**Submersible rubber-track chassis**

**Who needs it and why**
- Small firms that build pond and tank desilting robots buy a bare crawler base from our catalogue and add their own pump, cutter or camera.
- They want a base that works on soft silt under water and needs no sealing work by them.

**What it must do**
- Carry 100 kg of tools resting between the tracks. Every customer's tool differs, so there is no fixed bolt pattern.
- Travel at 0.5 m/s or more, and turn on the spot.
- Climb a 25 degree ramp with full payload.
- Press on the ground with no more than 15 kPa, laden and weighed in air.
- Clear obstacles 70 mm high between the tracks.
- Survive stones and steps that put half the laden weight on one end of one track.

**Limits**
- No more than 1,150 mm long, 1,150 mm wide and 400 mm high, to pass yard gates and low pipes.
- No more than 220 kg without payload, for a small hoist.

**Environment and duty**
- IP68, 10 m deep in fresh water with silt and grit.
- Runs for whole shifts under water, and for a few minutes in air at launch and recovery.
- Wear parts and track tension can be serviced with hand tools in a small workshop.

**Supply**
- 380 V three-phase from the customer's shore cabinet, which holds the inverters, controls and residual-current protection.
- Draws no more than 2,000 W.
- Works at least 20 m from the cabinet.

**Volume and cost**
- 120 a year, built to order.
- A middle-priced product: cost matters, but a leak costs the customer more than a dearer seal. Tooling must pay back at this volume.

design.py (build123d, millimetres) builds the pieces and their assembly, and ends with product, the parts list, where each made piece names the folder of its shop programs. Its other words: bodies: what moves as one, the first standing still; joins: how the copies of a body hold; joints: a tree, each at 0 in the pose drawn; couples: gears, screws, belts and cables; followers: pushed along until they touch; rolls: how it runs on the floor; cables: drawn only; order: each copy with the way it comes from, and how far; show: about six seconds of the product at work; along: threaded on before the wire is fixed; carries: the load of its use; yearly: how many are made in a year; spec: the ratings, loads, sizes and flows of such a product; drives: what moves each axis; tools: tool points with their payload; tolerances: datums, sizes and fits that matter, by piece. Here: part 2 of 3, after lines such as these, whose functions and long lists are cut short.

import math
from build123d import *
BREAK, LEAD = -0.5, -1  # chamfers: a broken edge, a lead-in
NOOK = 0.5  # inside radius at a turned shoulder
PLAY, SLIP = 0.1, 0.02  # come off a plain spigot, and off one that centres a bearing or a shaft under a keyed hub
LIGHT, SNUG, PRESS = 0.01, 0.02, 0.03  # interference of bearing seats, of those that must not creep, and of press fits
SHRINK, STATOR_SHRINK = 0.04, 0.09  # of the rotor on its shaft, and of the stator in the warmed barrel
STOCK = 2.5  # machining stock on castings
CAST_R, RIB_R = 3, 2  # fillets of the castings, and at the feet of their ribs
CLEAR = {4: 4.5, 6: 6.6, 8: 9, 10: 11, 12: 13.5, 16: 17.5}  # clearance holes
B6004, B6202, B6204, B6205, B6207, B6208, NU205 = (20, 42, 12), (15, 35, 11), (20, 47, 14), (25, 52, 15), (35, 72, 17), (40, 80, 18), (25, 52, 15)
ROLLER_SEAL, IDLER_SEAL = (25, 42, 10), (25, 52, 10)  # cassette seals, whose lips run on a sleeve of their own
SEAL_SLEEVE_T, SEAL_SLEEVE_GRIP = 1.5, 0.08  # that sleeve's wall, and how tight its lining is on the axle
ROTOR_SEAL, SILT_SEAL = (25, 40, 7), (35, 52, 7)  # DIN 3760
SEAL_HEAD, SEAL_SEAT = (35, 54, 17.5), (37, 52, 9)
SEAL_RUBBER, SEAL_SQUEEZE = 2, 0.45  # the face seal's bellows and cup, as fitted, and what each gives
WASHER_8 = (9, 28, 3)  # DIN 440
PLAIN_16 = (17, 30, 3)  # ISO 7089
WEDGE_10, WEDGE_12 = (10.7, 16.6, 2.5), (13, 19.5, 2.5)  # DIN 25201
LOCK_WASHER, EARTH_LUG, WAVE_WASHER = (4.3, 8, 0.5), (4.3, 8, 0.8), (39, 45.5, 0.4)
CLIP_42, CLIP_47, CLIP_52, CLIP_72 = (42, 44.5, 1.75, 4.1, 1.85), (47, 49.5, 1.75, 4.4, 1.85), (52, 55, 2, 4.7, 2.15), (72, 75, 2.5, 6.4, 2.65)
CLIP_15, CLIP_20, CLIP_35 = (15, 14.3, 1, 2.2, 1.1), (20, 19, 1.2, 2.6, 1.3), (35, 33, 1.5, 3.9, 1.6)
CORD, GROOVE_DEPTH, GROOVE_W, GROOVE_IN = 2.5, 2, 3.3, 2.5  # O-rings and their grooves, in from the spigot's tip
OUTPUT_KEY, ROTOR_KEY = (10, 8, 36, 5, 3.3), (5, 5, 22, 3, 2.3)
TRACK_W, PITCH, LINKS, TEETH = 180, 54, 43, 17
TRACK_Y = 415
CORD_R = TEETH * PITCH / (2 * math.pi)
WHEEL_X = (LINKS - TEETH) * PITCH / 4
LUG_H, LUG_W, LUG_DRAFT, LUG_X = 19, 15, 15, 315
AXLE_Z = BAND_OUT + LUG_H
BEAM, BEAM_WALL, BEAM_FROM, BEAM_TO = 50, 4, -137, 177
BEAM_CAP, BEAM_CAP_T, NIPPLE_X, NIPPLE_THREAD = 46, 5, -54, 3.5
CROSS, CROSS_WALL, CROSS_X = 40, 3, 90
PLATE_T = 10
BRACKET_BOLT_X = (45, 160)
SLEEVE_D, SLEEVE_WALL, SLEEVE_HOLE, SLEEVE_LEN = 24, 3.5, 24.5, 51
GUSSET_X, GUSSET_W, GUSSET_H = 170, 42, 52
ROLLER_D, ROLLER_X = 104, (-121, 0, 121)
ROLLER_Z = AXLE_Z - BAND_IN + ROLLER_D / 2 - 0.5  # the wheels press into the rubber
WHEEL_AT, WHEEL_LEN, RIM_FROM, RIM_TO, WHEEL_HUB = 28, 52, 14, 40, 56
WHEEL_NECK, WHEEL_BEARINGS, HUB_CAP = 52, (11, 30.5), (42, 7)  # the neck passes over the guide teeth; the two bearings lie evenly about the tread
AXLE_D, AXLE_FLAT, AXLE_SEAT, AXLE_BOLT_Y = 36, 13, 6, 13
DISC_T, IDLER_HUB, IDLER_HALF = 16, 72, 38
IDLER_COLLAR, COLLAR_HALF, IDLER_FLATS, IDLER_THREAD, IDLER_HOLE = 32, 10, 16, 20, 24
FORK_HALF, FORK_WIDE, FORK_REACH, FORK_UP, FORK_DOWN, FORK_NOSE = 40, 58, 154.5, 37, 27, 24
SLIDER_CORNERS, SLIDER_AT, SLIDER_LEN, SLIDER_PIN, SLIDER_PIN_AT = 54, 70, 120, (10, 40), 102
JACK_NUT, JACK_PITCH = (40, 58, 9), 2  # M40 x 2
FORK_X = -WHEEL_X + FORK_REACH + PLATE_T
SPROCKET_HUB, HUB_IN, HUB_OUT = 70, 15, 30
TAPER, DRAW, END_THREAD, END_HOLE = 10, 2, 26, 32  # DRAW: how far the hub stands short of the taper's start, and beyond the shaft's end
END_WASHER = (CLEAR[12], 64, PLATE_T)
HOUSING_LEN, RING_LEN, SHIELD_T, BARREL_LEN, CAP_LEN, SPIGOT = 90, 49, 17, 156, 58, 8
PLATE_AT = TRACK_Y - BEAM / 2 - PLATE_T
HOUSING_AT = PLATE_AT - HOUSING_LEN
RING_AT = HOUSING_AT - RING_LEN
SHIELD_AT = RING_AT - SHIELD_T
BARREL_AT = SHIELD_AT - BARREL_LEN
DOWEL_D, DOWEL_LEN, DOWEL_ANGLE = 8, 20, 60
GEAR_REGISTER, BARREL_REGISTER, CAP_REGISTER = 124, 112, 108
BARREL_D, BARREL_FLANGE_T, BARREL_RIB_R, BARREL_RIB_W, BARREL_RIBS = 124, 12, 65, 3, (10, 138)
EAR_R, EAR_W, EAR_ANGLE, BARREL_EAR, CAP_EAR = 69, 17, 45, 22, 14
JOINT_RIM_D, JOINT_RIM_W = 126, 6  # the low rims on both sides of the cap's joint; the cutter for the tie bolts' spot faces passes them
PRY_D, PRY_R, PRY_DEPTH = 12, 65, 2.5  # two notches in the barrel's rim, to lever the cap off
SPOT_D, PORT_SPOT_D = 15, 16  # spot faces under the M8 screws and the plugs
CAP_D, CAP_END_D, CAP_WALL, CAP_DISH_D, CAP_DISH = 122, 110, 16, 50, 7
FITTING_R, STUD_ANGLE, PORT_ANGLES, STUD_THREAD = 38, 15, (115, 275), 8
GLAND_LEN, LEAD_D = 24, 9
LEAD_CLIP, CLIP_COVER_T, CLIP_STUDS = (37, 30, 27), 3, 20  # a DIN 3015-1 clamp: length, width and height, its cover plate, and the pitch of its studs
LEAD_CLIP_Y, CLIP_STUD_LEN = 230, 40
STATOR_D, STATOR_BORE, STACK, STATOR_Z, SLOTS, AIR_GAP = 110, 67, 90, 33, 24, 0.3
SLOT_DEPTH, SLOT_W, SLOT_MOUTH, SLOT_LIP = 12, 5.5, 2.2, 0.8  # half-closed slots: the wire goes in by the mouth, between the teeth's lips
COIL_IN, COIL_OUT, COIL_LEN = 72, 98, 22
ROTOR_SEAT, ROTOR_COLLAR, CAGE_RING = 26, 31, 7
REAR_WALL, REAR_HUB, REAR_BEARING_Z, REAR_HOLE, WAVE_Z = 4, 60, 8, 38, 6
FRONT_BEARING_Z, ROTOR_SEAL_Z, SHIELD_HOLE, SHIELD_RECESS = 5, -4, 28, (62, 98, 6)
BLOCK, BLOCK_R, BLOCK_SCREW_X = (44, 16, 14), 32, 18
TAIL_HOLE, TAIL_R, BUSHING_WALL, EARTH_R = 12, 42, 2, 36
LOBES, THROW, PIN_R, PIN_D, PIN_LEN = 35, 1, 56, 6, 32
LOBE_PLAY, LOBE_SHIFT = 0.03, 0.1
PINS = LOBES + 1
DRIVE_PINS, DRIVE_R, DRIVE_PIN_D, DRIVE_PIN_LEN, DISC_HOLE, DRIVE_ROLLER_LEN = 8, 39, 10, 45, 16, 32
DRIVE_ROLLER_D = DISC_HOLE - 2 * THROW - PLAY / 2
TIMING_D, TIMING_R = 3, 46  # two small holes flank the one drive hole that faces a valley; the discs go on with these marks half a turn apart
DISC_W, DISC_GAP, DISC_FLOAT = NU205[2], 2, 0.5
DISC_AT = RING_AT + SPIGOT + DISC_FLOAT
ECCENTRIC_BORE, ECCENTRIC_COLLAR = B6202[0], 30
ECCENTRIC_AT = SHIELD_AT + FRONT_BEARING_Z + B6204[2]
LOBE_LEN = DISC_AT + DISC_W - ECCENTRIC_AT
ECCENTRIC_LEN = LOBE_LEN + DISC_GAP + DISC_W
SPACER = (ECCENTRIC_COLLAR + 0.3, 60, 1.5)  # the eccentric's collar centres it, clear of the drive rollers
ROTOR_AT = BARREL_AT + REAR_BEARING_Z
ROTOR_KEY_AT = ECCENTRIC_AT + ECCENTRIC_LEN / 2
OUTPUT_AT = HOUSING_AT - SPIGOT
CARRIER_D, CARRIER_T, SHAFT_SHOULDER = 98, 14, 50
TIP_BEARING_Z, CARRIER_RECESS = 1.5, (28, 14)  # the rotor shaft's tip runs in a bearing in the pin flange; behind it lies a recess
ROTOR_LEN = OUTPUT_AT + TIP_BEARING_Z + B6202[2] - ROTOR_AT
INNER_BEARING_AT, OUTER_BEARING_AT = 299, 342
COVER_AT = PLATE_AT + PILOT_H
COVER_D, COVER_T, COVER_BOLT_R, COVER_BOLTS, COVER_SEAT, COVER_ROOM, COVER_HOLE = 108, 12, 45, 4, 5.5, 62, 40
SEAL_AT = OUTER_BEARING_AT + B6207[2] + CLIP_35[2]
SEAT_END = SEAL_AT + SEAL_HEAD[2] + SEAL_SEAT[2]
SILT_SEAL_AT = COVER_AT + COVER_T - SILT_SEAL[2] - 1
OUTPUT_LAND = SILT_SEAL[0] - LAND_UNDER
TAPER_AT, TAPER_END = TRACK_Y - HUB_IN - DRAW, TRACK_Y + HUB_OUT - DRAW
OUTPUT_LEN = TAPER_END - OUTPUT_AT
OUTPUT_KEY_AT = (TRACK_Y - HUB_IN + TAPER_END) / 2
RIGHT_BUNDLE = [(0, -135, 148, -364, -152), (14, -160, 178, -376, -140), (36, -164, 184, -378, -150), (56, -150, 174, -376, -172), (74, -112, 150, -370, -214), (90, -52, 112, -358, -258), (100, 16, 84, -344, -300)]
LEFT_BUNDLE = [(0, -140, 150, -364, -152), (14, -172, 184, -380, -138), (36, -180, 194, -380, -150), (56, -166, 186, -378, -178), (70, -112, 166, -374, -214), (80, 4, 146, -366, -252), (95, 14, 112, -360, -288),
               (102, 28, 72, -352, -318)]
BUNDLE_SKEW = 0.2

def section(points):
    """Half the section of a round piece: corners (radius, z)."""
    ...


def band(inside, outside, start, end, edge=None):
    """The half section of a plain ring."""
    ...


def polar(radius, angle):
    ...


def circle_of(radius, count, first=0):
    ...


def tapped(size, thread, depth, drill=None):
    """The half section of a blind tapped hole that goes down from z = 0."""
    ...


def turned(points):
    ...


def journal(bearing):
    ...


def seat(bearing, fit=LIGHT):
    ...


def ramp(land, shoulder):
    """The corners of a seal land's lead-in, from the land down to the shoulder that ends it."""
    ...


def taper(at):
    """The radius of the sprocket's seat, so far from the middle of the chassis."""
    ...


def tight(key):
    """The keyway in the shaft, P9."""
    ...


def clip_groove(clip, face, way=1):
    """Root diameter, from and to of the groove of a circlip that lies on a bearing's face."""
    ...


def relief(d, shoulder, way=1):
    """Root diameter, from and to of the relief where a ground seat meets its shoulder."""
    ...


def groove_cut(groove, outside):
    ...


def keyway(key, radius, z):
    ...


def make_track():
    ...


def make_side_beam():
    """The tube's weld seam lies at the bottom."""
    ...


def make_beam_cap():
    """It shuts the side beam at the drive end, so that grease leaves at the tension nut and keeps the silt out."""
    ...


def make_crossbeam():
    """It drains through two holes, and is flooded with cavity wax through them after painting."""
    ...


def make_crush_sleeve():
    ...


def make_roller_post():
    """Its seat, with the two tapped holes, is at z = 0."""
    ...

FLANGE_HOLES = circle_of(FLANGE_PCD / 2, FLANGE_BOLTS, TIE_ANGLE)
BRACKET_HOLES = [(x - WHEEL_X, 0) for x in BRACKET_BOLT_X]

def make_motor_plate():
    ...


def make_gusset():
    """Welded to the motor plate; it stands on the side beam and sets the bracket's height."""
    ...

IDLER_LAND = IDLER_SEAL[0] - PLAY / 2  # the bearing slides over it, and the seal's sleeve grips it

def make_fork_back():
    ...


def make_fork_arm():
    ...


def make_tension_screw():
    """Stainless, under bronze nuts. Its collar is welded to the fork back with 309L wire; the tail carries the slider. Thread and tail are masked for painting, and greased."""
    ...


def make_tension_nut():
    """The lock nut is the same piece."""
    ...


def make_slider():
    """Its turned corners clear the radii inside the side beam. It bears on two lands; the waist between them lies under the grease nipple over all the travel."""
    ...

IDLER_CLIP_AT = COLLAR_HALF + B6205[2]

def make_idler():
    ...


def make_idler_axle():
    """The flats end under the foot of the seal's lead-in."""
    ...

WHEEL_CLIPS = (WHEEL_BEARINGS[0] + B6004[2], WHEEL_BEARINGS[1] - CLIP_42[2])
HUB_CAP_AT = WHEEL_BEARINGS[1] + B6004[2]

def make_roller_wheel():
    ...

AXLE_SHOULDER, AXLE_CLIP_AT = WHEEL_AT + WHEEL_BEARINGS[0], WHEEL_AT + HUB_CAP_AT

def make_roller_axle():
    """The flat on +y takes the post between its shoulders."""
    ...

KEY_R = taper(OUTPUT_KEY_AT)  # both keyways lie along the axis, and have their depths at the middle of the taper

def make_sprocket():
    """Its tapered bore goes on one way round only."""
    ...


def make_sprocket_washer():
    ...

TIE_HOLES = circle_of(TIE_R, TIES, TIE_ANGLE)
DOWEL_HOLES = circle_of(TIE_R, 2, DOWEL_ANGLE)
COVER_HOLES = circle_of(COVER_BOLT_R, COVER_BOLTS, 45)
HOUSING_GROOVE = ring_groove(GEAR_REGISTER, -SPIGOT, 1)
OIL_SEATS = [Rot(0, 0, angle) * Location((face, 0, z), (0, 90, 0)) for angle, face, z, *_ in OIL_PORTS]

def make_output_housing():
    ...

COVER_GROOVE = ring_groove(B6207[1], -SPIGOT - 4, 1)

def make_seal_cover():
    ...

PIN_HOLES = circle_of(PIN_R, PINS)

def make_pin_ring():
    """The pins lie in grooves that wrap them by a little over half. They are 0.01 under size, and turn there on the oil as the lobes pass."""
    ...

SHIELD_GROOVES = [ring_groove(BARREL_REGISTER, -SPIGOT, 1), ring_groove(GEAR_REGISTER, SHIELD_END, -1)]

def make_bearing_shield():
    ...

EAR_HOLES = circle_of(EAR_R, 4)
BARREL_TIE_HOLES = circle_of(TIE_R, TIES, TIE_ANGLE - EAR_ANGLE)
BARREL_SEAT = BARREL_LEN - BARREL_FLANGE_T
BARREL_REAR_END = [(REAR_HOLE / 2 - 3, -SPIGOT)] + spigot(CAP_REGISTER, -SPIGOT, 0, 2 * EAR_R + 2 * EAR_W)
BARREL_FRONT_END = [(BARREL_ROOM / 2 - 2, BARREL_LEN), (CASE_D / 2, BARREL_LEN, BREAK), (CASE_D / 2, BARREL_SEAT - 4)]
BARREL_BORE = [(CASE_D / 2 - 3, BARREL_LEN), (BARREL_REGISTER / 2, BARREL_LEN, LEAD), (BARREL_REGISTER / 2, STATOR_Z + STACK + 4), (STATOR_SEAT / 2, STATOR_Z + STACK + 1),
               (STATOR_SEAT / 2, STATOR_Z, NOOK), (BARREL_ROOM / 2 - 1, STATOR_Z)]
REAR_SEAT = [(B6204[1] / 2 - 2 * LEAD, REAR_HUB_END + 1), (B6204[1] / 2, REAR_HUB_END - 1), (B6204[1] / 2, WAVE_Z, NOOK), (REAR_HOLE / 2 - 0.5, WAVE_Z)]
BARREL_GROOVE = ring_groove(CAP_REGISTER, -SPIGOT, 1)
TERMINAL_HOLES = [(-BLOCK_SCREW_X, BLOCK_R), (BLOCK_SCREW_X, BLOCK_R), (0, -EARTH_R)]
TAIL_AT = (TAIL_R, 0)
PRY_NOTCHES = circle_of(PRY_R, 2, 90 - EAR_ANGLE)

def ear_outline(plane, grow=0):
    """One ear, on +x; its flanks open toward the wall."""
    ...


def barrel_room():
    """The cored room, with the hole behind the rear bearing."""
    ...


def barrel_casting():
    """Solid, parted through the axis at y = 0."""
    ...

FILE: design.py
def make_motor_barrel():
    casting, room = barrel_casting(), barrel_room()
    far = BARREL_REAR_END[-1][0]
    with BuildPart() as barrel:
        add(casting)
        add(room, mode=Mode.SUBTRACT)
        revolve(section([(0, -SPIGOT)] + BARREL_REAR_END[1:-1] + [(far, 0), (far, BARREL_EAR + 5)] + BARREL_FRONT_END[:0:-1] + BARREL_BORE[1:] + [(REAR_HUB / 2, STATOR_Z)] + REAR_SEAT + [(0, WAVE_Z)]),
                Axis.Z, mode=Mode.INTERSECT)
        revolve(groove_cut(BARREL_GROOVE, True), Axis.Z, mode=Mode.SUBTRACT)
        with Locations(*EAR_HOLES):
            Hole(8 / 2, BARREL_EAR + 4)
        with Locations(*[(*at, BARREL_SEAT) for at in BARREL_TIE_HOLES]):
            Hole(CLEAR[8] / 2, BARREL_FLANGE_T + 1)
            Cylinder(SPOT_D / 2, 10, align=(Align.CENTER, Align.CENTER, Align.MAX), mode=Mode.SUBTRACT)
        with Locations(*TERMINAL_HOLES):
            Hole(4 / 2, SPIGOT + 1)
        with Locations(TAIL_AT):
            Hole(TAIL_HOLE / 2, SPIGOT + 1)
        with Locations(*PRY_NOTCHES):
            Cylinder(PRY_D / 2, PRY_DEPTH, align=(Align.CENTER, Align.CENTER, Align.MIN), mode=Mode.SUBTRACT)
    return barrel.part


CAP_BORE = [(CAP_D / 2 + 2 * EAR_W, 0), (CAP_REGISTER / 2, 0, LEAD), (CAP_REGISTER / 2, -SPIGOT - 1, NOOK), (CAP_REGISTER / 2 - STOCK - 3, -SPIGOT - 1)]
STUD_AT = polar(FITTING_R, STUD_ANGLE - EAR_ANGLE)
PORT_HOLES = [polar(FITTING_R, angle - EAR_ANGLE) for angle in PORT_ANGLES]
GLAND_SEAT_D, SPOT_DEPTH = 32, 1.5
CAP_MOUTH = CAP_REGISTER - 2 * STOCK


def cap_room():
    """The cored terminal room."""
    return turned([(0, CAP_WALL - CAP_LEN), (CAP_END_D / 2 - 7, CAP_WALL - CAP_LEN, 5), (CAP_MOUTH / 2, STOCK), (0, STOCK)])


def cap_casting():
    """Solid, parted at the joint face, which is z = 0 once it is turned."""
    dish = -CAP_LEN + CAP_DISH - SPOT_DEPTH
    with BuildPart() as ear:
        extrude(ear_outline(Plane.XY.offset(STOCK), 0.5), amount=STOCK + CAP_EAR + SPOT_DEPTH, dir=(0, 0, -1), taper=2)
    with BuildPart() as casting:
        revolve(section([(0, dish), (CAP_DISH_D / 2 - 3, dish, CAST_R), (CAP_DISH_D / 2, -CAP_LEN, 2), (CAP_END_D / 2, -CAP_LEN, 6), (CAP_D / 2, STOCK), (0, STOCK)]), Axis.Z)
        with PolarLocations(0, len(EAR_HOLES)):
            add(ear.part)
        fillet(casting.edges(Select.NEW), RIB_R)
        rim = JOINT_RIM_D / 2
        revolve(section([(CAP_END_D / 2, STOCK), (rim + 0.2, STOCK), (rim - 0.2, -JOINT_RIM_W, 1), (CAP_D / 2 - 1, -JOINT_RIM_W - 2, CAST_R), (CAP_D / 2 - 2, -JOINT_RIM_W - 8), (CAP_END_D / 2, -JOINT_RIM_W - 8)]), Axis.Z)
    return casting.part


def make_end_cap():
    casting, room, stud = cap_casting(), cap_room(), turned(tapped(6, STUD_THREAD + 1, STUD_THREAD + 4))
    far = CAP_BORE[0][0]
    with BuildPart() as cap:
        add(casting)
        add(room, mode=Mode.SUBTRACT)
        revolve(section(CAP_BORE + [(0, -SPIGOT - 1), (0, -2 * CAP_LEN), (far, -2 * CAP_LEN)]), Axis.Z, mode=Mode.INTERSECT)
        for places, face, spot, hole in ((EAR_HOLES, -CAP_EAR, SPOT_D, CLEAR[8]), ([(0, 0)], CAP_DISH - CAP_LEN, GLAND_SEAT_D, 20), (PORT_HOLES, SPOT_DEPTH - CAP_LEN, PORT_SPOT_D, 10)):
            with Locations(*[(*at, face) for at in places]):
                Cylinder(spot / 2, 3 * SPOT_DEPTH, align=(Align.CENTER, Align.CENTER, Align.MAX), mode=Mode.SUBTRACT)
                Hole(hole / 2, CAP_WALL + 2)
        with Locations(Location((*STUD_AT, -CAP_LEN), (180, 0, 0))):
            add(stud, mode=Mode.SUBTRACT)
    return cap.part


# ---------------------------------------------------------------- gearmotor shafts and gears
PACK_FROM = STATOR_Z - REAR_BEARING_Z
FRONT_SHOULDER = SHIELD_AT + FRONT_BEARING_Z - ROTOR_AT
ROTOR_REAR = [(0, 0), (journal(B6204), 0, LEAD), (journal(B6204), B6204[2], NOOK), (ROTOR_SEAT / 2, B6204[2], BREAK), (ROTOR_SEAT / 2, PACK_FROM - 6, NOOK), (ROTOR_COLLAR / 2, PACK_FROM - 6, BREAK)]
ROTOR_STUB = [(0, ROTOR_LEN), ((ECCENTRIC_BORE - SLIP) / 2, ROTOR_LEN, LEAD), ((ECCENTRIC_BORE - SLIP) / 2, FRONT_SHOULDER + B6204[2] - 0.5, NOOK)]
ROTOR_JOURNAL = [(journal(B6204), FRONT_SHOULDER + B6204[2] - 0.5, BREAK), (journal(B6204), FRONT_SHOULDER, NOOK)]
ROTOR_LAND = [*ramp(ROTOR_SEAL[0], FRONT_SHOULDER)[::-1], (ROTOR_SEAL[0] / 2, PACK_FROM + STACK + 3), ((ROTOR_SEAT + SHRINK) / 2, PACK_FROM + STACK + 1)]
ROTOR_FRONT = ROTOR_STUB + ROTOR_JOURNAL + ROTOR_LAND + [((ROTOR_SEAT + SHRINK) / 2, PACK_FROM, NOOK), (ROTOR_COLLAR / 2, PACK_FROM, BREAK)]
ROTOR_RELIEFS = [relief(B6204[0], B6204[2], -1), relief(ROTOR_SEAT, PACK_FROM), relief(B6204[0], FRONT_SHOULDER)]
ROTOR_GROOVE = clip_groove(CLIP_15, ECCENTRIC_AT + ECCENTRIC_LEN - ROTOR_AT)
ROTOR_CENTRE = 5


def make_rotor_shaft():
    """It runs in a bearing on each side of the eccentric; the one at its tip carries 1 kN at the rated torque."""
    with BuildPart() as shaft:
        revolve(section(ROTOR_REAR + ROTOR_FRONT[:0:-1] + [(ROTOR_CENTRE / 2, ROTOR_LEN), (0, ROTOR_LEN - ROTOR_CENTRE / 2)]), Axis.Z)
        for groove in (ROTOR_GROOVE, *ROTOR_RELIEFS):
            revolve(groove_cut(groove, True), Axis.Z, mode=Mode.SUBTRACT)
        extrude(keyway(tight(ROTOR_KEY), ECCENTRIC_BORE / 2, ROTOR_KEY_AT - ROTOR_AT), amount=ROTOR_KEY[1], dir=(1, 0, 0), mode=Mode.SUBTRACT)
    return shaft.part


LOBE_D = NU205[0] + SNUG  # this fit and the disc's take 0.03 of the bearing's 0.035 to 0.06 of clearance
ECCENTRIC_LOBES = [(THROW, 0, LOBE_LEN), (-THROW, LOBE_LEN + DISC_GAP, ECCENTRIC_LEN)]  # offset along y, from, to


def make_eccentric():
    """The keyway lies square to the throw, where both lobes are equally thick."""
    with BuildPart() as eccentric:
        revolve(section(band(0, ECCENTRIC_COLLAR, LOBE_LEN, LOBE_LEN + DISC_GAP)), Axis.Z)
        for offset, start, end in ECCENTRIC_LOBES:
            with BuildSketch(Plane.XY.offset(start)):
                with Locations((0, offset)):
                    Circle(LOBE_D / 2)
            extrude(amount=end - start)
        Hole(ECCENTRIC_BORE / 2)
        ends = eccentric.edges().group_by(Axis.Z)
        chamfer(ends[0] + ends[-1], 0.3)
        Box(ECCENTRIC_BORE / 2 + ROTOR_KEY[4], ROTOR_KEY[0], 3 * ECCENTRIC_LEN, align=(Align.MIN, Align.CENTER, Align.CENTER), mode=Mode.SUBTRACT)
    return eccentric.part


def cycloid(share):
    """Point and direction on the disc's rim, a share of one lobe on from the valley on +x."""
    t, r = 2 * math.pi * share / LOBES, PIN_R + LOBE_SHIFT
    centre = Vector(r * math.cos(t) - THROW * math.cos(PINS * t), r * math.sin(t) - THROW * math.sin(PINS * t))
    way = Vector(THROW * PINS * math.sin(PINS * t) - r * math.sin(t), r * math.cos(t) - THROW * PINS * math.cos(PINS * t)).normalized()
    return centre + Vector(-way.Y, way.X) * (PIN_D / 2 + LOBE_SHIFT + LOBE_PLAY), way


DRIVE_HOLES, DISC_SEAT = circle_of(DRIVE_R, DRIVE_PINS), seat(NU205, SNUG)
TIMING_HOLES = [polar(TIMING_R, way * 180 / DRIVE_PINS) for way in (1, -1)]
LOBE_SHARES = [0, 0.02, 0.045, 0.08, 0.13, 0.2, 0.3, 0.4, 0.5, 0.6, 0.7, 0.8, 0.87, 0.92, 0.955, 0.98, 1]


def make_cycloid_disc():
    """Its flanks carry 770 MPa at the rated torque, of the 950 that they bear for life, and 1070 at the peak."""
    points, ways = zip(*[cycloid(share) for share in LOBE_SHARES])
    lobe = Edge.make_spline(list(points), list(ways), scale=False)
    with BuildPart() as disc:
        with BuildSketch():
            add(Face(Wire([lobe.rotate(Axis.Z, 360 * k / LOBES) for k in range(LOBES)])))
        extrude(amount=DISC_W)
        revolve(section([(0, 0), (DISC_SEAT - BREAK, 0), (DISC_SEAT, -BREAK), (DISC_SEAT, DISC_W + BREAK), (DISC_SEAT - BREAK, DISC_W), (0, DISC_W)]), Axis.Z, mode=Mode.SUBTRACT)
        with Locations(*[(*at, DISC_W) for at in DRIVE_HOLES]):
            CounterSinkHole(DISC_HOLE / 2, DISC_HOLE / 2 - BREAK, counter_sink_angle=90)
        with Locations(*TIMING_HOLES):
            Hole(TIMING_D / 2)
    return disc.part


def make_disc_spacer():
    with BuildPart() as spacer:
        revolve(section(band(SPACER[0], SPACER[1], 0, SPACER[2])), Axis.Z)
    return spacer.part


DRIVE_ROLLER_BORE = DRIVE_PIN_D + 0.05


def make_drive_roller():
    with BuildPart() as roller:
        revolve(section([(DRIVE_ROLLER_BORE / 2, 0), (DRIVE_ROLLER_D / 2, 0, BREAK), (DRIVE_ROLLER_D / 2, DRIVE_ROLLER_LEN, BREAK), (DRIVE_ROLLER_BORE / 2, DRIVE_ROLLER_LEN)]), Axis.Z)
    return roller.part


OUTPUT_CLIP_AT = OUTER_BEARING_AT + B6207[2] - OUTPUT_AT
# The taper is also the lead-in for both seals.
OUTPUT_NOSE = [(taper(TAPER_END), OUTPUT_LEN, BREAK), (OUTPUT_LAND / 2, TAPER_AT - OUTPUT_AT), (OUTPUT_LAND / 2, OUTPUT_CLIP_AT + CLIP_35[4]), (journal(B6207), OUTPUT_CLIP_AT)]
OUTPUT_STEPS = [(0, OUTPUT_LEN), *OUTPUT_NOSE, (journal(B6207), OUTER_BEARING_AT - OUTPUT_AT, NOOK), (journal(B6208), OUTER_BEARING_AT - OUTPUT_AT, BREAK), (journal(B6208), INNER_BEARING_AT - OUTPUT_AT, NOOK),
                (SHAFT_SHOULDER / 2, INNER_BEARING_AT - OUTPUT_AT, BREAK), (SHAFT_SHOULDER / 2, CARRIER_T, 1), (CARRIER_D / 2, CARRIER_T, BREAK)]
TIP_SEAT = [(seat(B6202), 0, LEAD), (seat(B6202), TIP_BEARING_Z + B6202[2], NOOK), (CARRIER_RECESS[0] / 2, TIP_BEARING_Z + B6202[2])]
OUTPUT_BACK = [(CARRIER_D / 2, 0, BREAK), *TIP_SEAT, (CARRIER_RECESS[0] / 2, CARRIER_RECESS[1]), (0, CARRIER_RECESS[1])]
OUTPUT_GROOVE = clip_groove(CLIP_35, OUTPUT_CLIP_AT)
OUTPUT_RELIEFS = [relief(B6207[0], OUTER_BEARING_AT - OUTPUT_AT), relief(B6208[0], INNER_BEARING_AT - OUTPUT_AT)]


def make_output_shaft():
    hole = turned(tapped(12, END_THREAD, END_HOLE))
    with BuildPart() as shaft:
        revolve(section(OUTPUT_STEPS + OUTPUT_BACK), Axis.Z)
        for groove in (OUTPUT_GROOVE, *OUTPUT_RELIEFS):
            revolve(groove_cut(groove, True), Axis.Z, mode=Mode.SUBTRACT)
        extrude(keyway(tight(OUTPUT_KEY), KEY_R, OUTPUT_KEY_AT - OUTPUT_AT), amount=OUTPUT_KEY[1], dir=(1, 0, 0), mode=Mode.SUBTRACT)
        with Locations(*DRIVE_HOLES):
            Hole((DRIVE_PIN_D - PRESS) / 2)
        with Locations((0, 0, OUTPUT_LEN)):
            add(hole, mode=Mode.SUBTRACT)
    return shaft.part


# ---------------------------------------------------------------- bought parts
def stator_slots(plane):
    with BuildSketch(plane) as sketch:
        with PolarLocations(STATOR_BORE / 2 + SLOT_LIP + SLOT_DEPTH / 2, SLOTS):
            SlotOverall(SLOT_DEPTH, SLOT_W)
    return sketch.sketch


def make_stator():
    with BuildPart() as stator:
        revolve(section(band(STATOR_BORE, STATOR_D, 0, STACK, BREAK)), Axis.Z)
        extrude(stator_slots(Plane.XY), amount=STACK, mode=Mode.SUBTRACT)
        with BuildSketch():
            with PolarLocations(STATOR_BORE / 2 + SLOT_LIP, SLOTS):
                Rectangle(SLOT_W, SLOT_MOUTH)
        extrude(amount=STACK, mode=Mode.SUBTRACT)
    return stator.part


def make_winding():
    with BuildPart() as winding:
        extrude(stator_slots(Plane.XY.offset(-8)), amount=STACK + 16)
        for start in (-COIL_LEN, STACK + 3):
            revolve(section(band(COIL_IN - 1, COIL_OUT, start, start + COIL_LEN - 3, 4)), Axis.Z)
    return winding.part


def make_rotor():
    with BuildPart() as rotor:
        revolve(section(band(ROTOR_SEAT, STATOR_BORE - 2 * AIR_GAP, 0, STACK, BREAK)), Axis.Z)
        for start in (-CAGE_RING, STACK):
            revolve(section(band(STATOR_BORE - 23, STATOR_BORE - 3, start, start + CAGE_RING)), Axis.Z)
    return rotor.part


def raceway(size, race):
    """The balls' groove is drawn in the 6208 only, whose floating outer ring they alone place"""
    width = size[2]
    return [(race / 2, width / 4), (race / 2 - width / 6, width / 2, width / 4), (race / 2, 3 * width / 4)] if size == B6208 else []


def make_inner_ring(size):
    bore, outside, width = size
    race = bore + 0.32 * (outside - bore)
    return turned([(bore / 2, 0, BREAK), (race / 2, 0), *raceway(size, race), (race / 2, width), (bore / 2, width, BREAK)])


def make_outer_ring(size):
    """The balls or rollers and their cage are drawn as one with it"""
    bore, outside, width = size
    race, land = bore + 0.32 * (outside - bore) + 0.2, outside - 0.3 * (outside - bore)
    return turned([(race / 2, 0.4), (land / 2, 0.4), (land / 2, 0), (outside / 2, 0, BREAK), (outside / 2, width, BREAK), (land / 2, width), (land / 2, width - 0.4), (race / 2, width - 0.4),
                   *raceway(size, race)[::-1]])


def make_lip_seal(size):
    """Its open side faces +z."""
    shaft, outside, width = size[0] / 2, size[1] / 2, size[2]
    return turned([(shaft + 1, 0), (outside, 0, BREAK), (outside, width, BREAK), (outside - 1.8, width), (outside - 1.8, 2), (shaft + 2.8, 2), (shaft + 2.8, width - 1), (shaft + 0.8, width - 1), (shaft, width - 2), (shaft, width - 3)])


def make_cassette(size):
    """The part of a cassette seal that turns with the hub: a dirt lip and two main lips behind the sleeve's flange. The mud is at -z."""
    sleeve, outside, width = size[0] / 2 + SEAL_SLEEVE_T, size[1] / 2, size[2]
    lips = [corner for z in (width - 3, width - 5, width - 7) for corner in ((sleeve + 1, z + 1), (sleeve, z + 0.3), (sleeve, z))]
    return turned([(outside - 2, 0), (outside, 0), (outside, width, BREAK), (sleeve + 1, width), *lips, (sleeve + 1, SEAL_SLEEVE_T + 0.5), (outside - 2, SEAL_SLEEVE_T + 0.5)])


def make_cassette_sleeve(size, land):
    """The seal's own hard running sleeve, rubber-lined where it grips the axle; its flange makes a labyrinth with the case."""
    bore, sleeve, flange, width = (land - SEAL_SLEEVE_GRIP) / 2, size[0] / 2 + SEAL_SLEEVE_T, size[1] / 2 - 2.5, size[2]
    return turned([(bore, 0, BREAK), (flange, 0), (flange, SEAL_SLEEVE_T), (sleeve, SEAL_SLEEVE_T), (sleeve, width), (bore, width)])


def make_seal_head():
    shaft, outside, length = SEAL_HEAD[0] / 2, SEAL_HEAD[1] / 2, SEAL_HEAD[2]
    return turned([(shaft + SEAL_RUBBER, 0), (outside, 0, LEAD), (outside, 4), (outside - 3, 4), (outside - 3, length - 7), (outside, length - 7), (outside, length - 2, BREAK), (outside - 4, length - 2), (outside - 4, length),
                   (shaft + SEAL_RUBBER, length)])


def make_ring(size, edge=None):
    return turned(band(size[0], size[1], 0, size[2], edge))


def make_wave_washer():
    """Three waves, as fitted behind the rear bearing; free, it stands 3.5 high."""
    rise = (REAR_BEARING_Z - WAVE_Z - WAVE_WASHER[2]) / 2
    rims = [Edge.make_spline([(*polar(d / 2, angle), rise * (1 + math.cos(math.radians(3 * angle)))) for angle in range(0, 360, 10)], periodic=True) for d in WAVE_WASHER[:2]]
    with BuildPart() as washer:
        add(Solid.extrude(Face.make_surface_from_curves(*rims), (0, 0, WAVE_WASHER[2])))
    return washer.part


def make_earth_lug():
    eye = make_ring(EARTH_LUG)
    with BuildPart() as lug:
        add(eye)
        with Locations((0, -EARTH_LUG[1] / 2 - 1.5)):
            Box(3, 5, EARTH_LUG[2], align=(Align.CENTER, Align.CENTER, Align.MIN))
        with BuildSketch(Plane.XZ.offset(EARTH_LUG[1] / 2 + 2)):
            with Locations((0, 2)):
                Circle(1.9)
                Circle(1.3, mode=Mode.SUBTRACT)
        extrude(amount=6)
    return lug.part


def make_hub_cap():
    r, length = HUB_CAP[0] / 2, HUB_CAP[1]
    return turned([(0, length - 2), (r - 2, length - 2), (r - 2, 0), (r, 0, BREAK), (r, length, BREAK), (0, length)])


def make_o_ring(groove):
    with BuildPart() as ring:
        Torus((groove[0] + CORD) / 2, CORD / 2)
    return ring.part


def make_circlip(clip):
    """It narrows toward its gap, so that it stays round as it is sprung. Its lugs are not drawn"""
    d, groove, thickness, width, _ = clip
    back = -width if groove > d else width
    rims = sorted([(groove / 2, 0), (groove / 2 + 0.8 * back, -0.2 * back)])
    with BuildPart() as circlip:
        with BuildSketch():
            for (radius, x), mode in zip(rims[::-1], (Mode.ADD, Mode.SUBTRACT)):
                with Locations((x, 0)):
                    Circle(radius, mode=mode)
            Rectangle(d, d / 5, align=(Align.MIN, Align.CENTER), mode=Mode.SUBTRACT)
        extrude(amount=thickness)
    return circlip.part


def make_key(key):
    with BuildPart() as part:
        extrude(keyway(key, key[3], 0), amount=key[1], dir=(1, 0, 0))
    return part.part


def make_pin(d, length):
    return turned(band(0, d, 0, length, -d / 10))


def shank(d, length):
    return section([(0, 0), (0, -length), (d / 2, -length, -min(0.6, 0.12 * d)), (d / 2, 0)])


def hexagon(flats, height, start=0):
    with BuildPart() as head:
        with BuildSketch(Plane.XY.offset(start)):
            RegularPolygon(flats / 2, 6, major_radius=False)
        extrude(amount=height)
        corner, bevel = flats * 0.6, flats * 0.06
        revolve(section([(0, start), (flats * 0.49, start), (corner, start + bevel), (corner, start + height - bevel), (flats * 0.49, start + height), (0, start + height)]), Axis.Z, mode=Mode.INTERSECT)
    return head.part


HEX = {6: (10, 4, 5.2), 8: (13, 5.3, 6.8), 10: (16, 6.4, 8.4), 12: (18, 7.5, 10.8), 16: (24, 10, 14.8)}  # across flats, head, nut
SOCKET = {4: (7, 3), 6: (10, 5), 8: (13, 6), 10: (16, 8)}  # head, key


def make_hex_bolt(d, length):
    head = hexagon(*HEX[d][:2])
    with BuildPart() as bolt:
        add(head)
        revolve(shank(d, length), Axis.Z)
    return bolt.part


def make_nut(d):
    blank = hexagon(HEX[d][0], HEX[d][2])
    with BuildPart() as nut:
        add(blank)
        Hole(d / 2)
    return nut.part


NYLON = {6: (9.4, 8, 7), 16: (22.6, 19.2, 19.6)}  # the insert's crown at its foot and its top, and the nut's height


def make_nylon_nut(d):
    blank, (foot, top, height) = hexagon(HEX[d][0], HEX[d][2]), NYLON[d]
    with BuildPart() as nut:
        add(blank)
        revolve(section([(0, HEX[d][2]), (foot / 2, HEX[d][2]), (top / 2, height), (0, height)]), Axis.Z)
        Hole(d / 2)
    return nut.part


def make_nipple():
    """DIN 71412 A, with a short M6 thread."""
    body = hexagon(7, 3)
    with BuildPart() as nipple:
        add(body)
        revolve(section([(0, 3), (2.4, 3), (2.4, 5.5), (3.25, 7, 1), (3.25, 8.5, 1), (2, 10), (0, 10)]), Axis.Z)
        revolve(shank(6, NIPPLE_THREAD), Axis.Z)
    return nipple.part


def make_spring_pin():
    """Along x, as it sits in its hole."""
    d, length = SLIDER_PIN
    with BuildPart() as pin:
        with BuildSketch(Plane.YZ):
            Circle(d / 2 + PRESS)
            Circle(d / 2 - 2, mode=Mode.SUBTRACT)
            Rectangle(d, 0.6, align=(Align.MIN, Align.CENTER), mode=Mode.SUBTRACT)
        extrude(amount=length / 2, both=True)
    return pin.part


def make_lead_clip():
    """The lead passes along y. Its two halves, which the nuts draw 1 tight on the lead, and its cover plate are drawn as one, as fitted"""
    length, width, height = LEAD_CLIP
    with BuildPart() as clip:
        Box(length, width, height + CLIP_COVER_T, align=(Align.CENTER, Align.CENTER, Align.MIN))
        fillet(clip.edges().filter_by(Axis.Z), 4)
        with Locations(Location((0, 0, height / 2), (90, 0, 0))):
            Hole(LEAD_D / 2)
        with GridLocations(CLIP_STUDS, 0, 2, 1):
            Hole(CLEAR[6] / 2)
    return clip.part


def make_bushing():
    r, bore, length = TAIL_HOLE / 2, TAIL_HOLE / 2 - BUSHING_WALL, SPIGOT + REAR_WALL + 1
    return turned([(bore, -length), (r, -length, BREAK), (r, 0), (r + BUSHING_WALL, 0), (r + BUSHING_WALL, BUSHING_WALL), (bore, BUSHING_WALL, 0.8)])


def make_socket_screw(d, length):
    with BuildPart() as screw:
        revolve(section([(0, 0), (SOCKET[d][0] / 2, 0), (SOCKET[d][0] / 2, d, -d / 11), (0, d)]), Axis.Z)
        revolve(shank(d, length), Axis.Z)
        with BuildSketch(Plane.XY.offset(d)):
            RegularPolygon(SOCKET[d][1] / 2, 6, major_radius=False)
        extrude(amount=-0.55 * d, mode=Mode.SUBTRACT)
    return screw.part


def make_stud(d, length):
    with BuildPart() as stud:
        revolve(shank(d, length), Axis.Z)
    return stud.part


def make_plug():
    """DIN 908 M10 x 1, with its captive sealing ring."""
    with BuildPart() as plug:
        revolve(section([(0, 0), (7, 0), (7, 4, BREAK), (0, 4)]), Axis.Z)
        revolve(shank(10, 8), Axis.Z)
        with BuildSketch(Plane.XY.offset(4)):
            RegularPolygon(5 / 2, 6, major_radius=False)
        extrude(amount=-5, mode=Mode.SUBTRACT)
    return plug.part


def make_gland():
    body, nut = hexagon(24, 5), hexagon(24, 10, 8)
    with BuildPart() as gland:
        add([body, nut])
        revolve(section([(0, 0), (10, 0), (10, 18), (11.5, 18), (11.5, GLAND_LEN, 5), (0, GLAND_LEN)]), Axis.Z)
        revolve(shank(20, 9), Axis.Z)
        Hole(LEAD_D / 2)
    return gland.part


def make_terminal_block():
    length, width, height = BLOCK
    with BuildPart() as block:
        Box(length, width, 4, align=(Align.CENTER, Align.CENTER, Align.MIN))
        Box(length - 17, width, height, align=(Align.CENTER, Align.CENTER, Align.MIN))
        with Locations((-BLOCK_SCREW_X, 0), (BLOCK_SCREW_X, 0)):
            Hole(CLEAR[4] / 2)
        with Locations(*[(x, y, height) for x in (-9, 0, 9) for y in (-4, 4)]):
            Hole(2.2, 3)
    return block.part


def make_lead_coil(bundle):
    """The bag falls in pleats over the coil."""
    with BuildPart() as coil:
        for row, (z, x0, x1, y0, y1) in enumerate(bundle):
            points = []
            for k in range(40):
                c, s = polar(1, 9 * k + 3 * (row % 2))
                pleat = 0.93 + 0.045 * math.sin(2.4 * k + 0.9 * row) + 0.025 * math.sin(1.1 * k - 2.2 * row)
                full = pleat / (abs(c) ** 2.6 + abs(s) ** 2.6) ** (1 / 2.6)
                x = (x0 + x1) / 2 + (x1 - x0) / 2 * c * full
                points.append((x, (y0 + y1) / 2 + (y1 - y0 - BUNDLE_SKEW * x) / 2 * s * full))
            with BuildSketch(Plane.XY.offset(z)):
                Polygon(*points, align=None)
        loft(ruled=True)
    return coil.part


# ---------------------------------------------------------------- places
# The right side unit is drawn; the left one is the same, turned half round.
SIDES = [Rot(0, 0, 0), Rot(0, 0, 180)]
FLIP = Rot(180, 0, 0)
HOLE_X = LUG_X + PITCH / 2
OUTPUT_ANGLES = [math.degrees((LINKS * PITCH / 4 + way * HOLE_X) % PITCH / CORD_R) for way in (-1, 1)]  # a tooth stands in each hole of the track, whose outermost point lies a quarter of its length from the top of the middle


def both(place):
    return [side * place for side in SIDES]


def on_drive(at, spots=((0, 0),), spin=0, angle=0, flip=False):
    """Places along both drive axes, z outward; spin is how many times the piece turns for one turn of the sprocket."""
    return [side * Location((WHEEL_X, -at, AXLE_Z), (90, 0, 0)) * Rot(0, 0, spin * out + angle) * Pos(*spot) * Rot(180 * flip, 0, 0) for side, out in zip(SIDES, OUTPUT_ANGLES) for spot in spots]


def on_discs(turning):
    """The middles of the four discs, turned as the discs or as the eccentric."""
    return [side * Location((WHEEL_X, -DISC_AT - k * (DISC_W + DISC_GAP), AXLE_Z), (90, 0, 0)) * Pos(*polar(THROW, 180 * k - LOBES * out)) * Rot(0, 0, 180 * k + turning * out)
            for side, out in zip(SIDES, OUTPUT_ANGLES) for k in (0, 1)]


def on_axles(xs, z, at, ways=(1, -1), flip=False):
    """Places on the axles, so far to each side of the track's middle, z away from it."""
    return [side * Location((x, -TRACK_Y, z), (90 * way, 0, 0)) * Pos(0, 0, at) * Rot(180 * flip, 0, 0) for side in SIDES for x in xs for way in ways]


def on_rollers(at, **how):
    return on_axles(ROLLER_X, ROLLER_Z, at, **how)


def on_idlers(at, **how):
    return on_axles([-WHEEL_X], AXLE_Z, at, **how)


def across_beam(x):
    """A place on the side beam's line, x outward and z toward the idler."""
    return both(Plane((x, -TRACK_Y, AXLE_Z), x_dir=(0, -1, 0), z_dir=(-1, 0, 0)).location)


def on_crossbeams(out, spots=(0,)):
    """The places of the lead clips on the crossbeams' inner faces, z away from the face and y up."""
    place = Plane((CROSS_X - CROSS / 2 - out, -LEAD_CLIP_Y, AXLE_Z), x_dir=(0, -1, 0), z_dir=(-1, 0, 0)).location
    return [p * Pos(x, 0) for p in both(place) for x in spots]


def middle(groove):
    return (groove[1] + groove[2]) / 2


if __name__ == "__main__":
    track, side_beam, crossbeam, post, sleeve = make_track(), make_side_beam(), make_crossbeam(), make_roller_post(), make_crush_sleeve()
    beam_cap, nipple, tension_nut = make_beam_cap(), make_nipple(), make_tension_nut()
    plate, gusset, fork_back, fork_arm, jack, slider = make_motor_plate(), make_gusset(), make_fork_back(), make_fork_arm(), make_tension_screw(), make_slider()
    idler, idler_axle, wheel, roller_axle, sprocket, end_washer = make_idler(), make_idler_axle(), make_roller_wheel(), make_roller_axle(), make_sprocket(), make_sprocket_washer()
    housing, cover, pin_ring, shield, barrel, cap = make_output_housing(), make_seal_cover(), make_pin_ring(), make_bearing_shield(), make_motor_barrel(), make_end_cap()
    rotor_shaft, eccentric, disc, spacer, drive_roller, output_shaft = make_rotor_shaft(), make_eccentric(), make_cycloid_disc(), make_disc_spacer(), make_drive_roller(), make_output_shaft()
    stator, winding, rotor, block, gland, plug, hub_cap = make_stator(), make_winding(), make_rotor(), make_terminal_block(), make_gland(), make_plug(), make_hub_cap()
    inner = {size: make_inner_ring(size) for size in (B6004, B6202, B6204, B6205, B6207, B6208, NU205)}
    outer = {size: make_outer_ring(size) for size in inner}
    rotor_seal, silt_seal = make_lip_seal(ROTOR_SEAL), make_lip_seal((OUTPUT_LAND, *SILT_SEAL[1:]))
    roller_seal, roller_sleeve = make_cassette(ROLLER_SEAL), make_cassette_sleeve(ROLLER_SEAL, ROLLER_SEAL[0])

    idler_seal, idler_sleeve = make_cassette(IDLER_SEAL), make_cassette_sleeve(IDLER_SEAL, IDLER_LAND)
    clip = {size: make_circlip(size) for size in (CLIP_42, CLIP_47, CLIP_52, CLIP_72, CLIP_15, CLIP_20, CLIP_35)}
    socket = {size: make_socket_screw(*size) for size in ((4, 10), (4, 12), (6, 16), (8, 30), (8, 90), (10, 35))}
    bolt = {size: make_hex_bolt(*size) for size in ((8, 20), (10, 30), (12, 35), (16, 90))}
    nut, nylon_nut = make_nut(6), {size: make_nylon_nut(size) for size in NYLON}
    washer = {size: make_ring(size) for size in (WASHER_8, PLAIN_16, WEDGE_10, WEDGE_12, LOCK_WASHER)}
    ring_pin, drive_pin, dowel, stud = make_pin(PIN_D - LIGHT, PIN_LEN), make_pin(DRIVE_PIN_D, DRIVE_PIN_LEN), make_pin(DOWEL_D, DOWEL_LEN), make_stud(6, 30)
    output_key, rotor_key, spring_pin, lead_clip, clip_stud, bushing = make_key(OUTPUT_KEY), make_key(ROTOR_KEY), make_spring_pin(), make_lead_clip(), make_stud(6, CLIP_STUD_LEN), make_bushing()
    seal_head, seal_bellows = make_seal_head(), make_ring((SEAL_HEAD[0] - 2 * SEAL_SQUEEZE, SEAL_HEAD[0] + 2 * SEAL_RUBBER, 6))
    seal_seat = make_ring((SEAL_SEAT[0], SEAL_SEAT[1] - 2 * SEAL_RUBBER, SEAL_SEAT[2]))
    seal_cup = make_ring((SEAL_SEAT[1] - 2 * SEAL_RUBBER, SEAL_SEAT[1] + 2 * SEAL_SQUEEZE, SEAL_SEAT[2]), BREAK)
    gear_o, barrel_o, cap_o, cover_o = (make_o_ring(groove) for groove in (HOUSING_GROOVE, SHIELD_GROOVES[0], BARREL_GROOVE, COVER_GROOVE))
    wave_washer, earth_lug, right_coil, left_coil = make_wave_washer(), make_earth_lug(), make_lead_coil(RIGHT_BUNDLE), make_lead_coil(LEFT_BUNDLE)
    fast = dict(spin=-LOBES, angle=-90)
    eared = dict(angle=EAR_ANGLE, flip=True)
    studs = (-CLIP_STUDS / 2, CLIP_STUDS / 2)
    assembly = Compound(children=[
        *[p * side_beam for p in both(Pos(0, -TRACK_Y, AXLE_Z))],  # Side beam
        *[p * beam_cap for p in across_beam(BEAM_TO + BEAM_CAP_T)],  # Beam cap
        *[p * nipple for p in both(Pos(NIPPLE_X, -TRACK_Y, AXLE_Z + BEAM / 2))],  # Grease nipple
        *[p * crossbeam for p in both(Pos(CROSS_X, 0, AXLE_Z))],  # Crossbeam
        *[side * Pos(x, -TRACK_Y, ROLLER_Z + AXLE_FLAT) * FLIP * post for side in SIDES for x in ROLLER_X],  # Roller post
        *[p * sleeve for p in on_axles(BRACKET_BOLT_X, AXLE_Z, BEAM_WALL - BEAM / 2, ways=[1])],  # Crush sleeve
        *[p * plate for p in on_drive(PLATE_AT)],  # Motor plate
        *[p * Pos(-BEAM / 2, BEAM / 2) * gusset for p in across_beam(GUSSET_X + PLATE_T / 2)],  # Gusset
        *[p * bolt[16, 90] for p in on_axles(BRACKET_BOLT_X, AXLE_Z, BEAM_WALL - BEAM / 2 + SLEEVE_LEN, ways=[1])],  # Bracket bolt
        *[p * washer[PLAIN_16] for p in on_drive(PLATE_AT, BRACKET_HOLES, flip=True)],  # Bracket washer
        *[p * nylon_nut[16] for p in on_drive(PLATE_AT - PLAIN_16[2], BRACKET_HOLES, flip=True)],  # Bracket nut
        *[Pos(0, y, AXLE_Z) * track for y in (-TRACK_Y, TRACK_Y)],  # Track
        Pos(0, 0, AXLE_Z + CROSS / 2) * right_coil,  # Right lead coil-1
        SIDES[1] * Pos(0, 0, AXLE_Z + CROSS / 2) * left_coil,  # Left lead coil-1
        *[p * FLIP * clip_stud for p in on_crossbeams(0, studs)],  # Clip stud
        *[p * lead_clip for p in on_crossbeams(0)],  # Lead clip
        *[p * nylon_nut[6] for p in on_crossbeams(LEAD_CLIP[2] + CLIP_COVER_T, studs)],  # Clip nut

        *[p * roller_axle for p in on_rollers(0, ways=[1])],  # Roller axle
        *[side * Pos(x, y - TRACK_Y, ROLLER_Z - AXLE_SEAT) * FLIP * socket[10, 35] for side in SIDES for x in ROLLER_X for y in (-AXLE_BOLT_Y, AXLE_BOLT_Y)],  # Axle screw
        *[p * wheel for p in on_rollers(WHEEL_AT)],  # Roller wheel
        *[p * Pos(0, 0, z) * inner[B6004] for p in on_rollers(WHEEL_AT) for z in WHEEL_BEARINGS],  # Roller bearing inner
        *[p * Pos(0, 0, z) * outer[B6004] for p in on_rollers(WHEEL_AT) for z in WHEEL_BEARINGS],  # Roller bearing outer
        *[p * Pos(0, 0, z) * clip[CLIP_42] for p in on_rollers(WHEEL_AT) for z in WHEEL_CLIPS],  # Roller circlip
        *[p * roller_seal for p in on_rollers(WHEEL_AT)],  # Roller seal
        *[p * roller_sleeve for p in on_rollers(WHEEL_AT)],  # Roller seal sleeve
        *[p * clip[CLIP_20] for p in on_rollers(AXLE_CLIP_AT)],  # Axle circlip
        *[p * hub_cap for p in on_rollers(WHEEL_AT + HUB_CAP_AT)],  # Hub cap

        *[p * fork_back for p in across_beam(FORK_X)],  # Fork back
        *[side * Location((-WHEEL_X, y - TRACK_Y, AXLE_Z), (90, 0, 0)) * fork_arm for side in SIDES for y in (-FORK_HALF, FORK_HALF + PLATE_T)],  # Fork arm
        *[p * FLIP * jack for p in across_beam(FORK_X)],  # Tension screw
        *[p * FLIP * slider for p in across_beam(FORK_X + SLIDER_AT)],  # Slider
        *[p * spring_pin for p in across_beam(FORK_X + SLIDER_AT + SLIDER_PIN_AT)],  # Slider pin
        *[p * tension_nut for p in across_beam(BEAM_FROM)],  # Tension nut
        *[p * tension_nut for p in across_beam(BEAM_FROM - JACK_NUT[2])],  # Lock nut
        *[p * idler_axle for p in on_idlers(0, ways=[1])],  # Idler axle
        *[p * idler for p in on_idlers(0, ways=[1])],  # Idler
        *[p * inner[B6205] for p in on_idlers(COLLAR_HALF)],  # Idler bearing inner
        *[p * outer[B6205] for p in on_idlers(COLLAR_HALF)],  # Idler bearing outer
        *[p * clip[CLIP_52] for p in on_idlers(IDLER_CLIP_AT)],  # Idler circlip
        *[p * idler_seal for p in on_idlers(IDLER_HALF, flip=True)],  # Idler seal
        *[p * idler_sleeve for p in on_idlers(IDLER_HALF, flip=True)],  # Idler seal sleeve
        *[p * washer[WASHER_8] for p in on_idlers(FORK_HALF + PLATE_T)],  # Idler washer
        *[p * bolt[8, 20] for p in on_idlers(FORK_HALF + PLATE_T + WASHER_8[2])],  # Idler bolt

        *[p * housing for p in on_drive(HOUSING_AT)],  # Output housing
        *[p * washer[WEDGE_10] for p in on_drive(PLATE_AT + PLATE_T, FLANGE_HOLES)],  # Flange washer
        *[p * bolt[10, 30] for p in on_drive(PLATE_AT + PLATE_T + WEDGE_10[2], FLANGE_HOLES)],  # Flange bolt
        *[p * port * plug for p in on_drive(HOUSING_AT) for port in OIL_SEATS],  # Oil plug
        *[p * output_shaft for p in on_drive(OUTPUT_AT, spin=1)],  # Output shaft
        *[p * drive_pin for p in on_drive(OUTPUT_AT + CARRIER_T - DRIVE_PIN_LEN, DRIVE_HOLES, spin=1)],  # Drive pin
        *[p * drive_roller for p in on_drive(OUTPUT_AT - DRIVE_ROLLER_LEN - DISC_FLOAT, DRIVE_HOLES, spin=1)],  # Drive roller
        *[p * inner[B6202] for p in on_drive(OUTPUT_AT + TIP_BEARING_Z)],  # Tip bearing inner
        *[p * outer[B6202] for p in on_drive(OUTPUT_AT + TIP_BEARING_Z)],  # Tip bearing outer
        *[p * inner[B6208] for p in on_drive(INNER_BEARING_AT)],  # Carrier bearing inner
        *[p * outer[B6208] for p in on_drive(INNER_BEARING_AT)],  # Carrier bearing outer
        *[p * inner[B6207] for p in on_drive(OUTER_BEARING_AT)],  # Output bearing inner
        *[p * outer[B6207] for p in on_drive(OUTER_BEARING_AT)],  # Output bearing outer
        *[p * clip[CLIP_72] for p in on_drive(OUTER_BEARING_AT, flip=True)],  # Housing circlip
        *[p * clip[CLIP_35] for p in on_drive(OUTER_BEARING_AT + B6207[2])],  # Shaft circlip
        *[p * seal_head for p in on_drive(SEAL_AT)],  # Face seal head
        *[p * seal_bellows for p in on_drive(SEAL_AT)],  # Face seal bellows
        *[p * seal_cup for p in on_drive(SEAT_END - SEAL_SEAT[2])],  # Face seal cup
        *[p * seal_seat for p in on_drive(SEAT_END - SEAL_SEAT[2])],  # Face seal seat
        *[p * cover for p in on_drive(COVER_AT)],  # Seal cover
        *[p * cover_o for p in on_drive(COVER_AT + middle(COVER_GROOVE))],  # Cover O-ring
        *[p * silt_seal for p in on_drive(SILT_SEAL_AT)],  # Silt seal
        *[p * socket[6, 16] for p in on_drive(COVER_AT + COVER_SEAT, COVER_HOLES)],  # Cover screw
        *[p * output_key for p in on_drive(OUTPUT_KEY_AT, [(KEY_R - OUTPUT_KEY[3], 0)], spin=1)],  # Sprocket key
        *[p * sprocket for p in on_drive(TRACK_Y, spin=1)],  # Sprocket
        *[p * end_washer for p in on_drive(TRACK_Y + HUB_OUT)],  # Sprocket washer
        *[p * washer[WEDGE_12] for p in on_drive(TRACK_Y + HUB_OUT + END_WASHER[2])],  # Sprocket lock washer
        *[p * bolt[12, 35] for p in on_drive(TRACK_Y + HUB_OUT + END_WASHER[2] + WEDGE_12[2])],  # Sprocket bolt

        *[p * pin_ring for p in on_drive(RING_AT)],  # Pin ring
        *[p * ring_pin for p in on_drive(DISC_AT, PIN_HOLES)],  # Ring pin
        *[p * dowel for p in on_drive(HOUSING_AT - DOWEL_LEN / 2, DOWEL_HOLES)],  # Dowel
        *[p * gear_o for p in on_drive(HOUSING_AT + middle(HOUSING_GROOVE))],  # Housing O-ring
        *[p * gear_o for p in on_drive(SHIELD_AT + middle(SHIELD_GROOVES[1]))],  # Shield O-ring
        *[p * disc for p in on_discs(1)],  # Cycloid disc
        *[p * inner[NU205] for p in on_discs(-LOBES)],  # Disc bearing inner
        *[p * outer[NU205] for p in on_discs(1)],  # Disc bearing outer
        *[p * spacer for p in on_drive(DISC_AT + DISC_W + (DISC_GAP - SPACER[2]) / 2)],  # Disc spacer
        *[p * eccentric for p in on_drive(ECCENTRIC_AT, **fast)],  # Eccentric
        *[p * rotor_key for p in on_drive(ROTOR_KEY_AT, [(ECCENTRIC_BORE / 2 - ROTOR_KEY[3], 0)], **fast)],  # Eccentric key
        *[p * clip[CLIP_15] for p in on_drive(ECCENTRIC_AT + ECCENTRIC_LEN)],  # Eccentric circlip

        *[p * shield for p in on_drive(SHIELD_AT)],  # Bearing shield
        *[p * rotor_seal for p in on_drive(SHIELD_AT + ROTOR_SEAL_Z)],  # Rotor seal
        *[p * inner[B6204] for p in on_drive(SHIELD_AT + FRONT_BEARING_Z)],  # Front bearing inner
        *[p * outer[B6204] for p in on_drive(SHIELD_AT + FRONT_BEARING_Z)],  # Front bearing outer
        *[p * clip[CLIP_47] for p in on_drive(ECCENTRIC_AT)],  # Shield circlip
        *[p * rotor_shaft for p in on_drive(ROTOR_AT, **fast)],  # Rotor shaft
        *[p * rotor for p in on_drive(BARREL_AT + STATOR_Z)],  # Rotor
        *[p * inner[B6204] for p in on_drive(ROTOR_AT)],  # Rear bearing inner
        *[p * outer[B6204] for p in on_drive(ROTOR_AT)],  # Rear bearing outer
        *[p * wave_washer for p in on_drive(BARREL_AT + WAVE_Z)],  # Wave washer
        *[p * barrel for p in on_drive(BARREL_AT, angle=EAR_ANGLE)],  # Motor barrel
        *[p * barrel_o for p in on_drive(SHIELD_AT + middle(SHIELD_GROOVES[0]))],  # Barrel O-ring
        *[p * stator for p in on_drive(BARREL_AT + STATOR_Z)],  # Stator
        *[p * winding for p in on_drive(BARREL_AT + STATOR_Z)],  # Winding
        *[p * socket[8, 90] for p in on_drive(BARREL_AT + BARREL_SEAT, TIE_HOLES, flip=True)],  # Tie bolt
        *[p * block for p in on_drive(BARREL_AT - SPIGOT, [(0, BLOCK_R)], **eared)],  # Terminal block
        *[p * socket[4, 12] for p in on_drive(BARREL_AT - SPIGOT - 4, TERMINAL_HOLES[:2], **eared)],  # Terminal screw
        *[p * washer[LOCK_WASHER] for p in on_drive(BARREL_AT - SPIGOT, TERMINAL_HOLES[2:], **eared)],  # Earth lock washer
        *[p * earth_lug for p in on_drive(BARREL_AT - SPIGOT - LOCK_WASHER[2], TERMINAL_HOLES[2:], **eared)],  # Earth lug
        *[p * socket[4, 10] for p in on_drive(BARREL_AT - SPIGOT - LOCK_WASHER[2] - EARTH_LUG[2], TERMINAL_HOLES[2:], **eared)],  # Earth screw
        *[p * bushing for p in on_drive(BARREL_AT - SPIGOT, [TAIL_AT], **eared)],  # Tail bushing
        *[p * cap for p in on_drive(BARREL_AT, angle=EAR_ANGLE)],  # End cap
        *[p * cap_o for p in on_drive(BARREL_AT + middle(BARREL_GROOVE))],  # Cap O-ring
        *[p * socket[8, 30] for p in on_drive(BARREL_AT - CAP_EAR, EAR_HOLES, **eared)],  # Cap screw
        *[p * gland for p in on_drive(BARREL_AT - CAP_LEN + CAP_DISH, **eared)],  # Gland
        *[p * plug for p in on_drive(BARREL_AT - CAP_LEN + SPOT_DEPTH, PORT_HOLES, **eared)],  # Test plug
        *[p * stud for p in on_drive(BARREL_AT - CAP_LEN + STUD_THREAD - 30, [STUD_AT], **eared)],  # Earth stud
        *[p * nut for p in on_drive(BARREL_AT - CAP_LEN, [STUD_AT], **eared)],  # Earth nut
    ])


# ---------------------------------------------------------------- product
BLACK, BLUE, GREY, STEEL = "black paint", "#0f7be0 paint", "#8a8d92 paint", "stainless steel"
S235, IRON, DUCTILE, INOX = "mild steel S235", "cast iron", "ductile iron", "stainless steel 304"
S355, C45, HARD, BOLT_STEEL, BRONZE = "structural steel S355", "steel C45", "bearing steel 100Cr6", "bolt steel 23MnB4", "phosphor bronze"
MADE = {
    "Side beam": (S235, BLACK), "Crossbeam": (S235, BLACK), "Roller post": (S235, BLACK), "Crush sleeve": (S355, BLACK), "Tension screw": (INOX, BLACK),
    "Motor plate": (S235, BLACK), "Gusset": (S235, BLACK), "Fork back": (S235, BLACK), "Fork arm": (S235, BLACK), "Slider": (INOX, STEEL),
    "Roller axle": (INOX, BLACK), "Roller wheel": (IRON, GREY), "Idler axle": (INOX, STEEL), "Idler": (DUCTILE, BLACK), "Sprocket": (DUCTILE, BLACK), "Sprocket washer": (S235, BLACK),
    "Output housing": (IRON, BLUE), "Pin ring": (IRON, BLUE), "Bearing shield": (IRON, BLUE), "Motor barrel": (IRON, BLUE), "End cap": (IRON, BLUE), "Seal cover": (INOX, STEEL),
    "Output shaft": ("stainless steel 420", STEEL), "Rotor shaft": ("alloy steel 42CrMo4", "steel"), "Eccentric": (HARD, "steel"),
    "Cycloid disc": ("wear steel 450 HB", "blackened steel"), "Drive roller": (HARD, "steel"), "Disc spacer": (BRONZE, "bronze"), "Beam cap": (S235, BLACK), "Tension nut": (BRONZE, BLACK)}
# The bearings of the rollers, the idlers and the rotor's rear end are greased and sealed, and the wheel hubs are packed full of water-resistant grease.
# The others have C3 clearance and run in the gear oil: 0.12 litres in a room of 0.26, up to the level plug. Warmed by 60 K the air rises 0.25 bar, of the 0.35 that the rotor seal bears.
# At the rated torque each disc bearing carries 3.2 kN of its 28.6, which gives it 16000 hours.
BEARINGS = {"Roller": "BEARING 6004", "Idler": "BEARING 6205", "Front": "BEARING 6204", "Rear": "BEARING 6204", "Tip": "BEARING 6202", "Carrier": "ball bearing 6208, 40 x 80 x 18",
            "Output": "ball bearing 6207, 35 x 72 x 17", "Disc": "cylindrical roller bearing NU205 E C3, 25 x 52 x 15"}
# Screws without a lock washer or a nylon-insert nut go in with medium thread-locker, which is not drawn
FASTENERS = {
    (STEEL, INOX): {"Axle screw": "ISO4762 M10x35", "Flange bolt": "ISO4017 M10x30", "Cover screw": "ISO4762 M6x16", "Terminal screw": "ISO4762 M4x12", "Earth screw": "ISO4762 M4x10",
                    "Earth lock washer": "serrated lock washer DIN 6798 A 4.3", "Flange washer": "wedge lock washer pair DIN 25201 M10", "Clip nut": "ISO7040 M6", "Dowel": "ISO2338 8x20"},
    (BLACK, BOLT_STEEL): {"Bracket bolt": "ISO4017 M16x90", "Bracket washer": "ISO7089 M16", "Bracket nut": "ISO7040 M16", "Sprocket lock washer": "wedge lock washer pair DIN 25201 M12",
                          "Idler bolt": "ISO4017 M8x20", "Idler washer": "washer DIN 440, 9 x 28 x 3", "Sprocket bolt": "ISO4017 M12x35"},
    (BLUE, BOLT_STEEL): {"Tie bolt": "ISO4762 M8x90", "Cap screw": "ISO4762 M8x30", "Earth stud": "ROD M6x30", "Earth nut": "ISO4032 M6"},
    ("steel", HARD): {"Ring pin": "hardened and ground needle roller 6 x 32", "Drive pin": "hardened dowel pin ISO 8734, 10 x 45"},
    (STEEL, "stainless steel 420"): {"Sprocket key": "parallel key DIN 6885 A, 10 x 8 x 36", "Slider pin": "slotted spring pin ISO 8752, 10 x 40"},
    ("steel", C45): {"Eccentric key": "parallel key DIN 6885 A, 5 x 5 x 22"}}
CIRCLIPS = {"Roller circlip": "circlip DIN 472, 42 x 1.75", "Shield circlip": "circlip DIN 472, 47 x 1.75", "Idler circlip": "circlip DIN 472, 52 x 2",
            "Housing circlip": "circlip DIN 472, 72 x 2.5", "Shaft circlip": "circlip DIN 471, 35 x 1.5", "Axle circlip": "circlip DIN 471, 20 x 1.2", "Eccentric circlip": "circlip DIN 471, 15 x 1"}
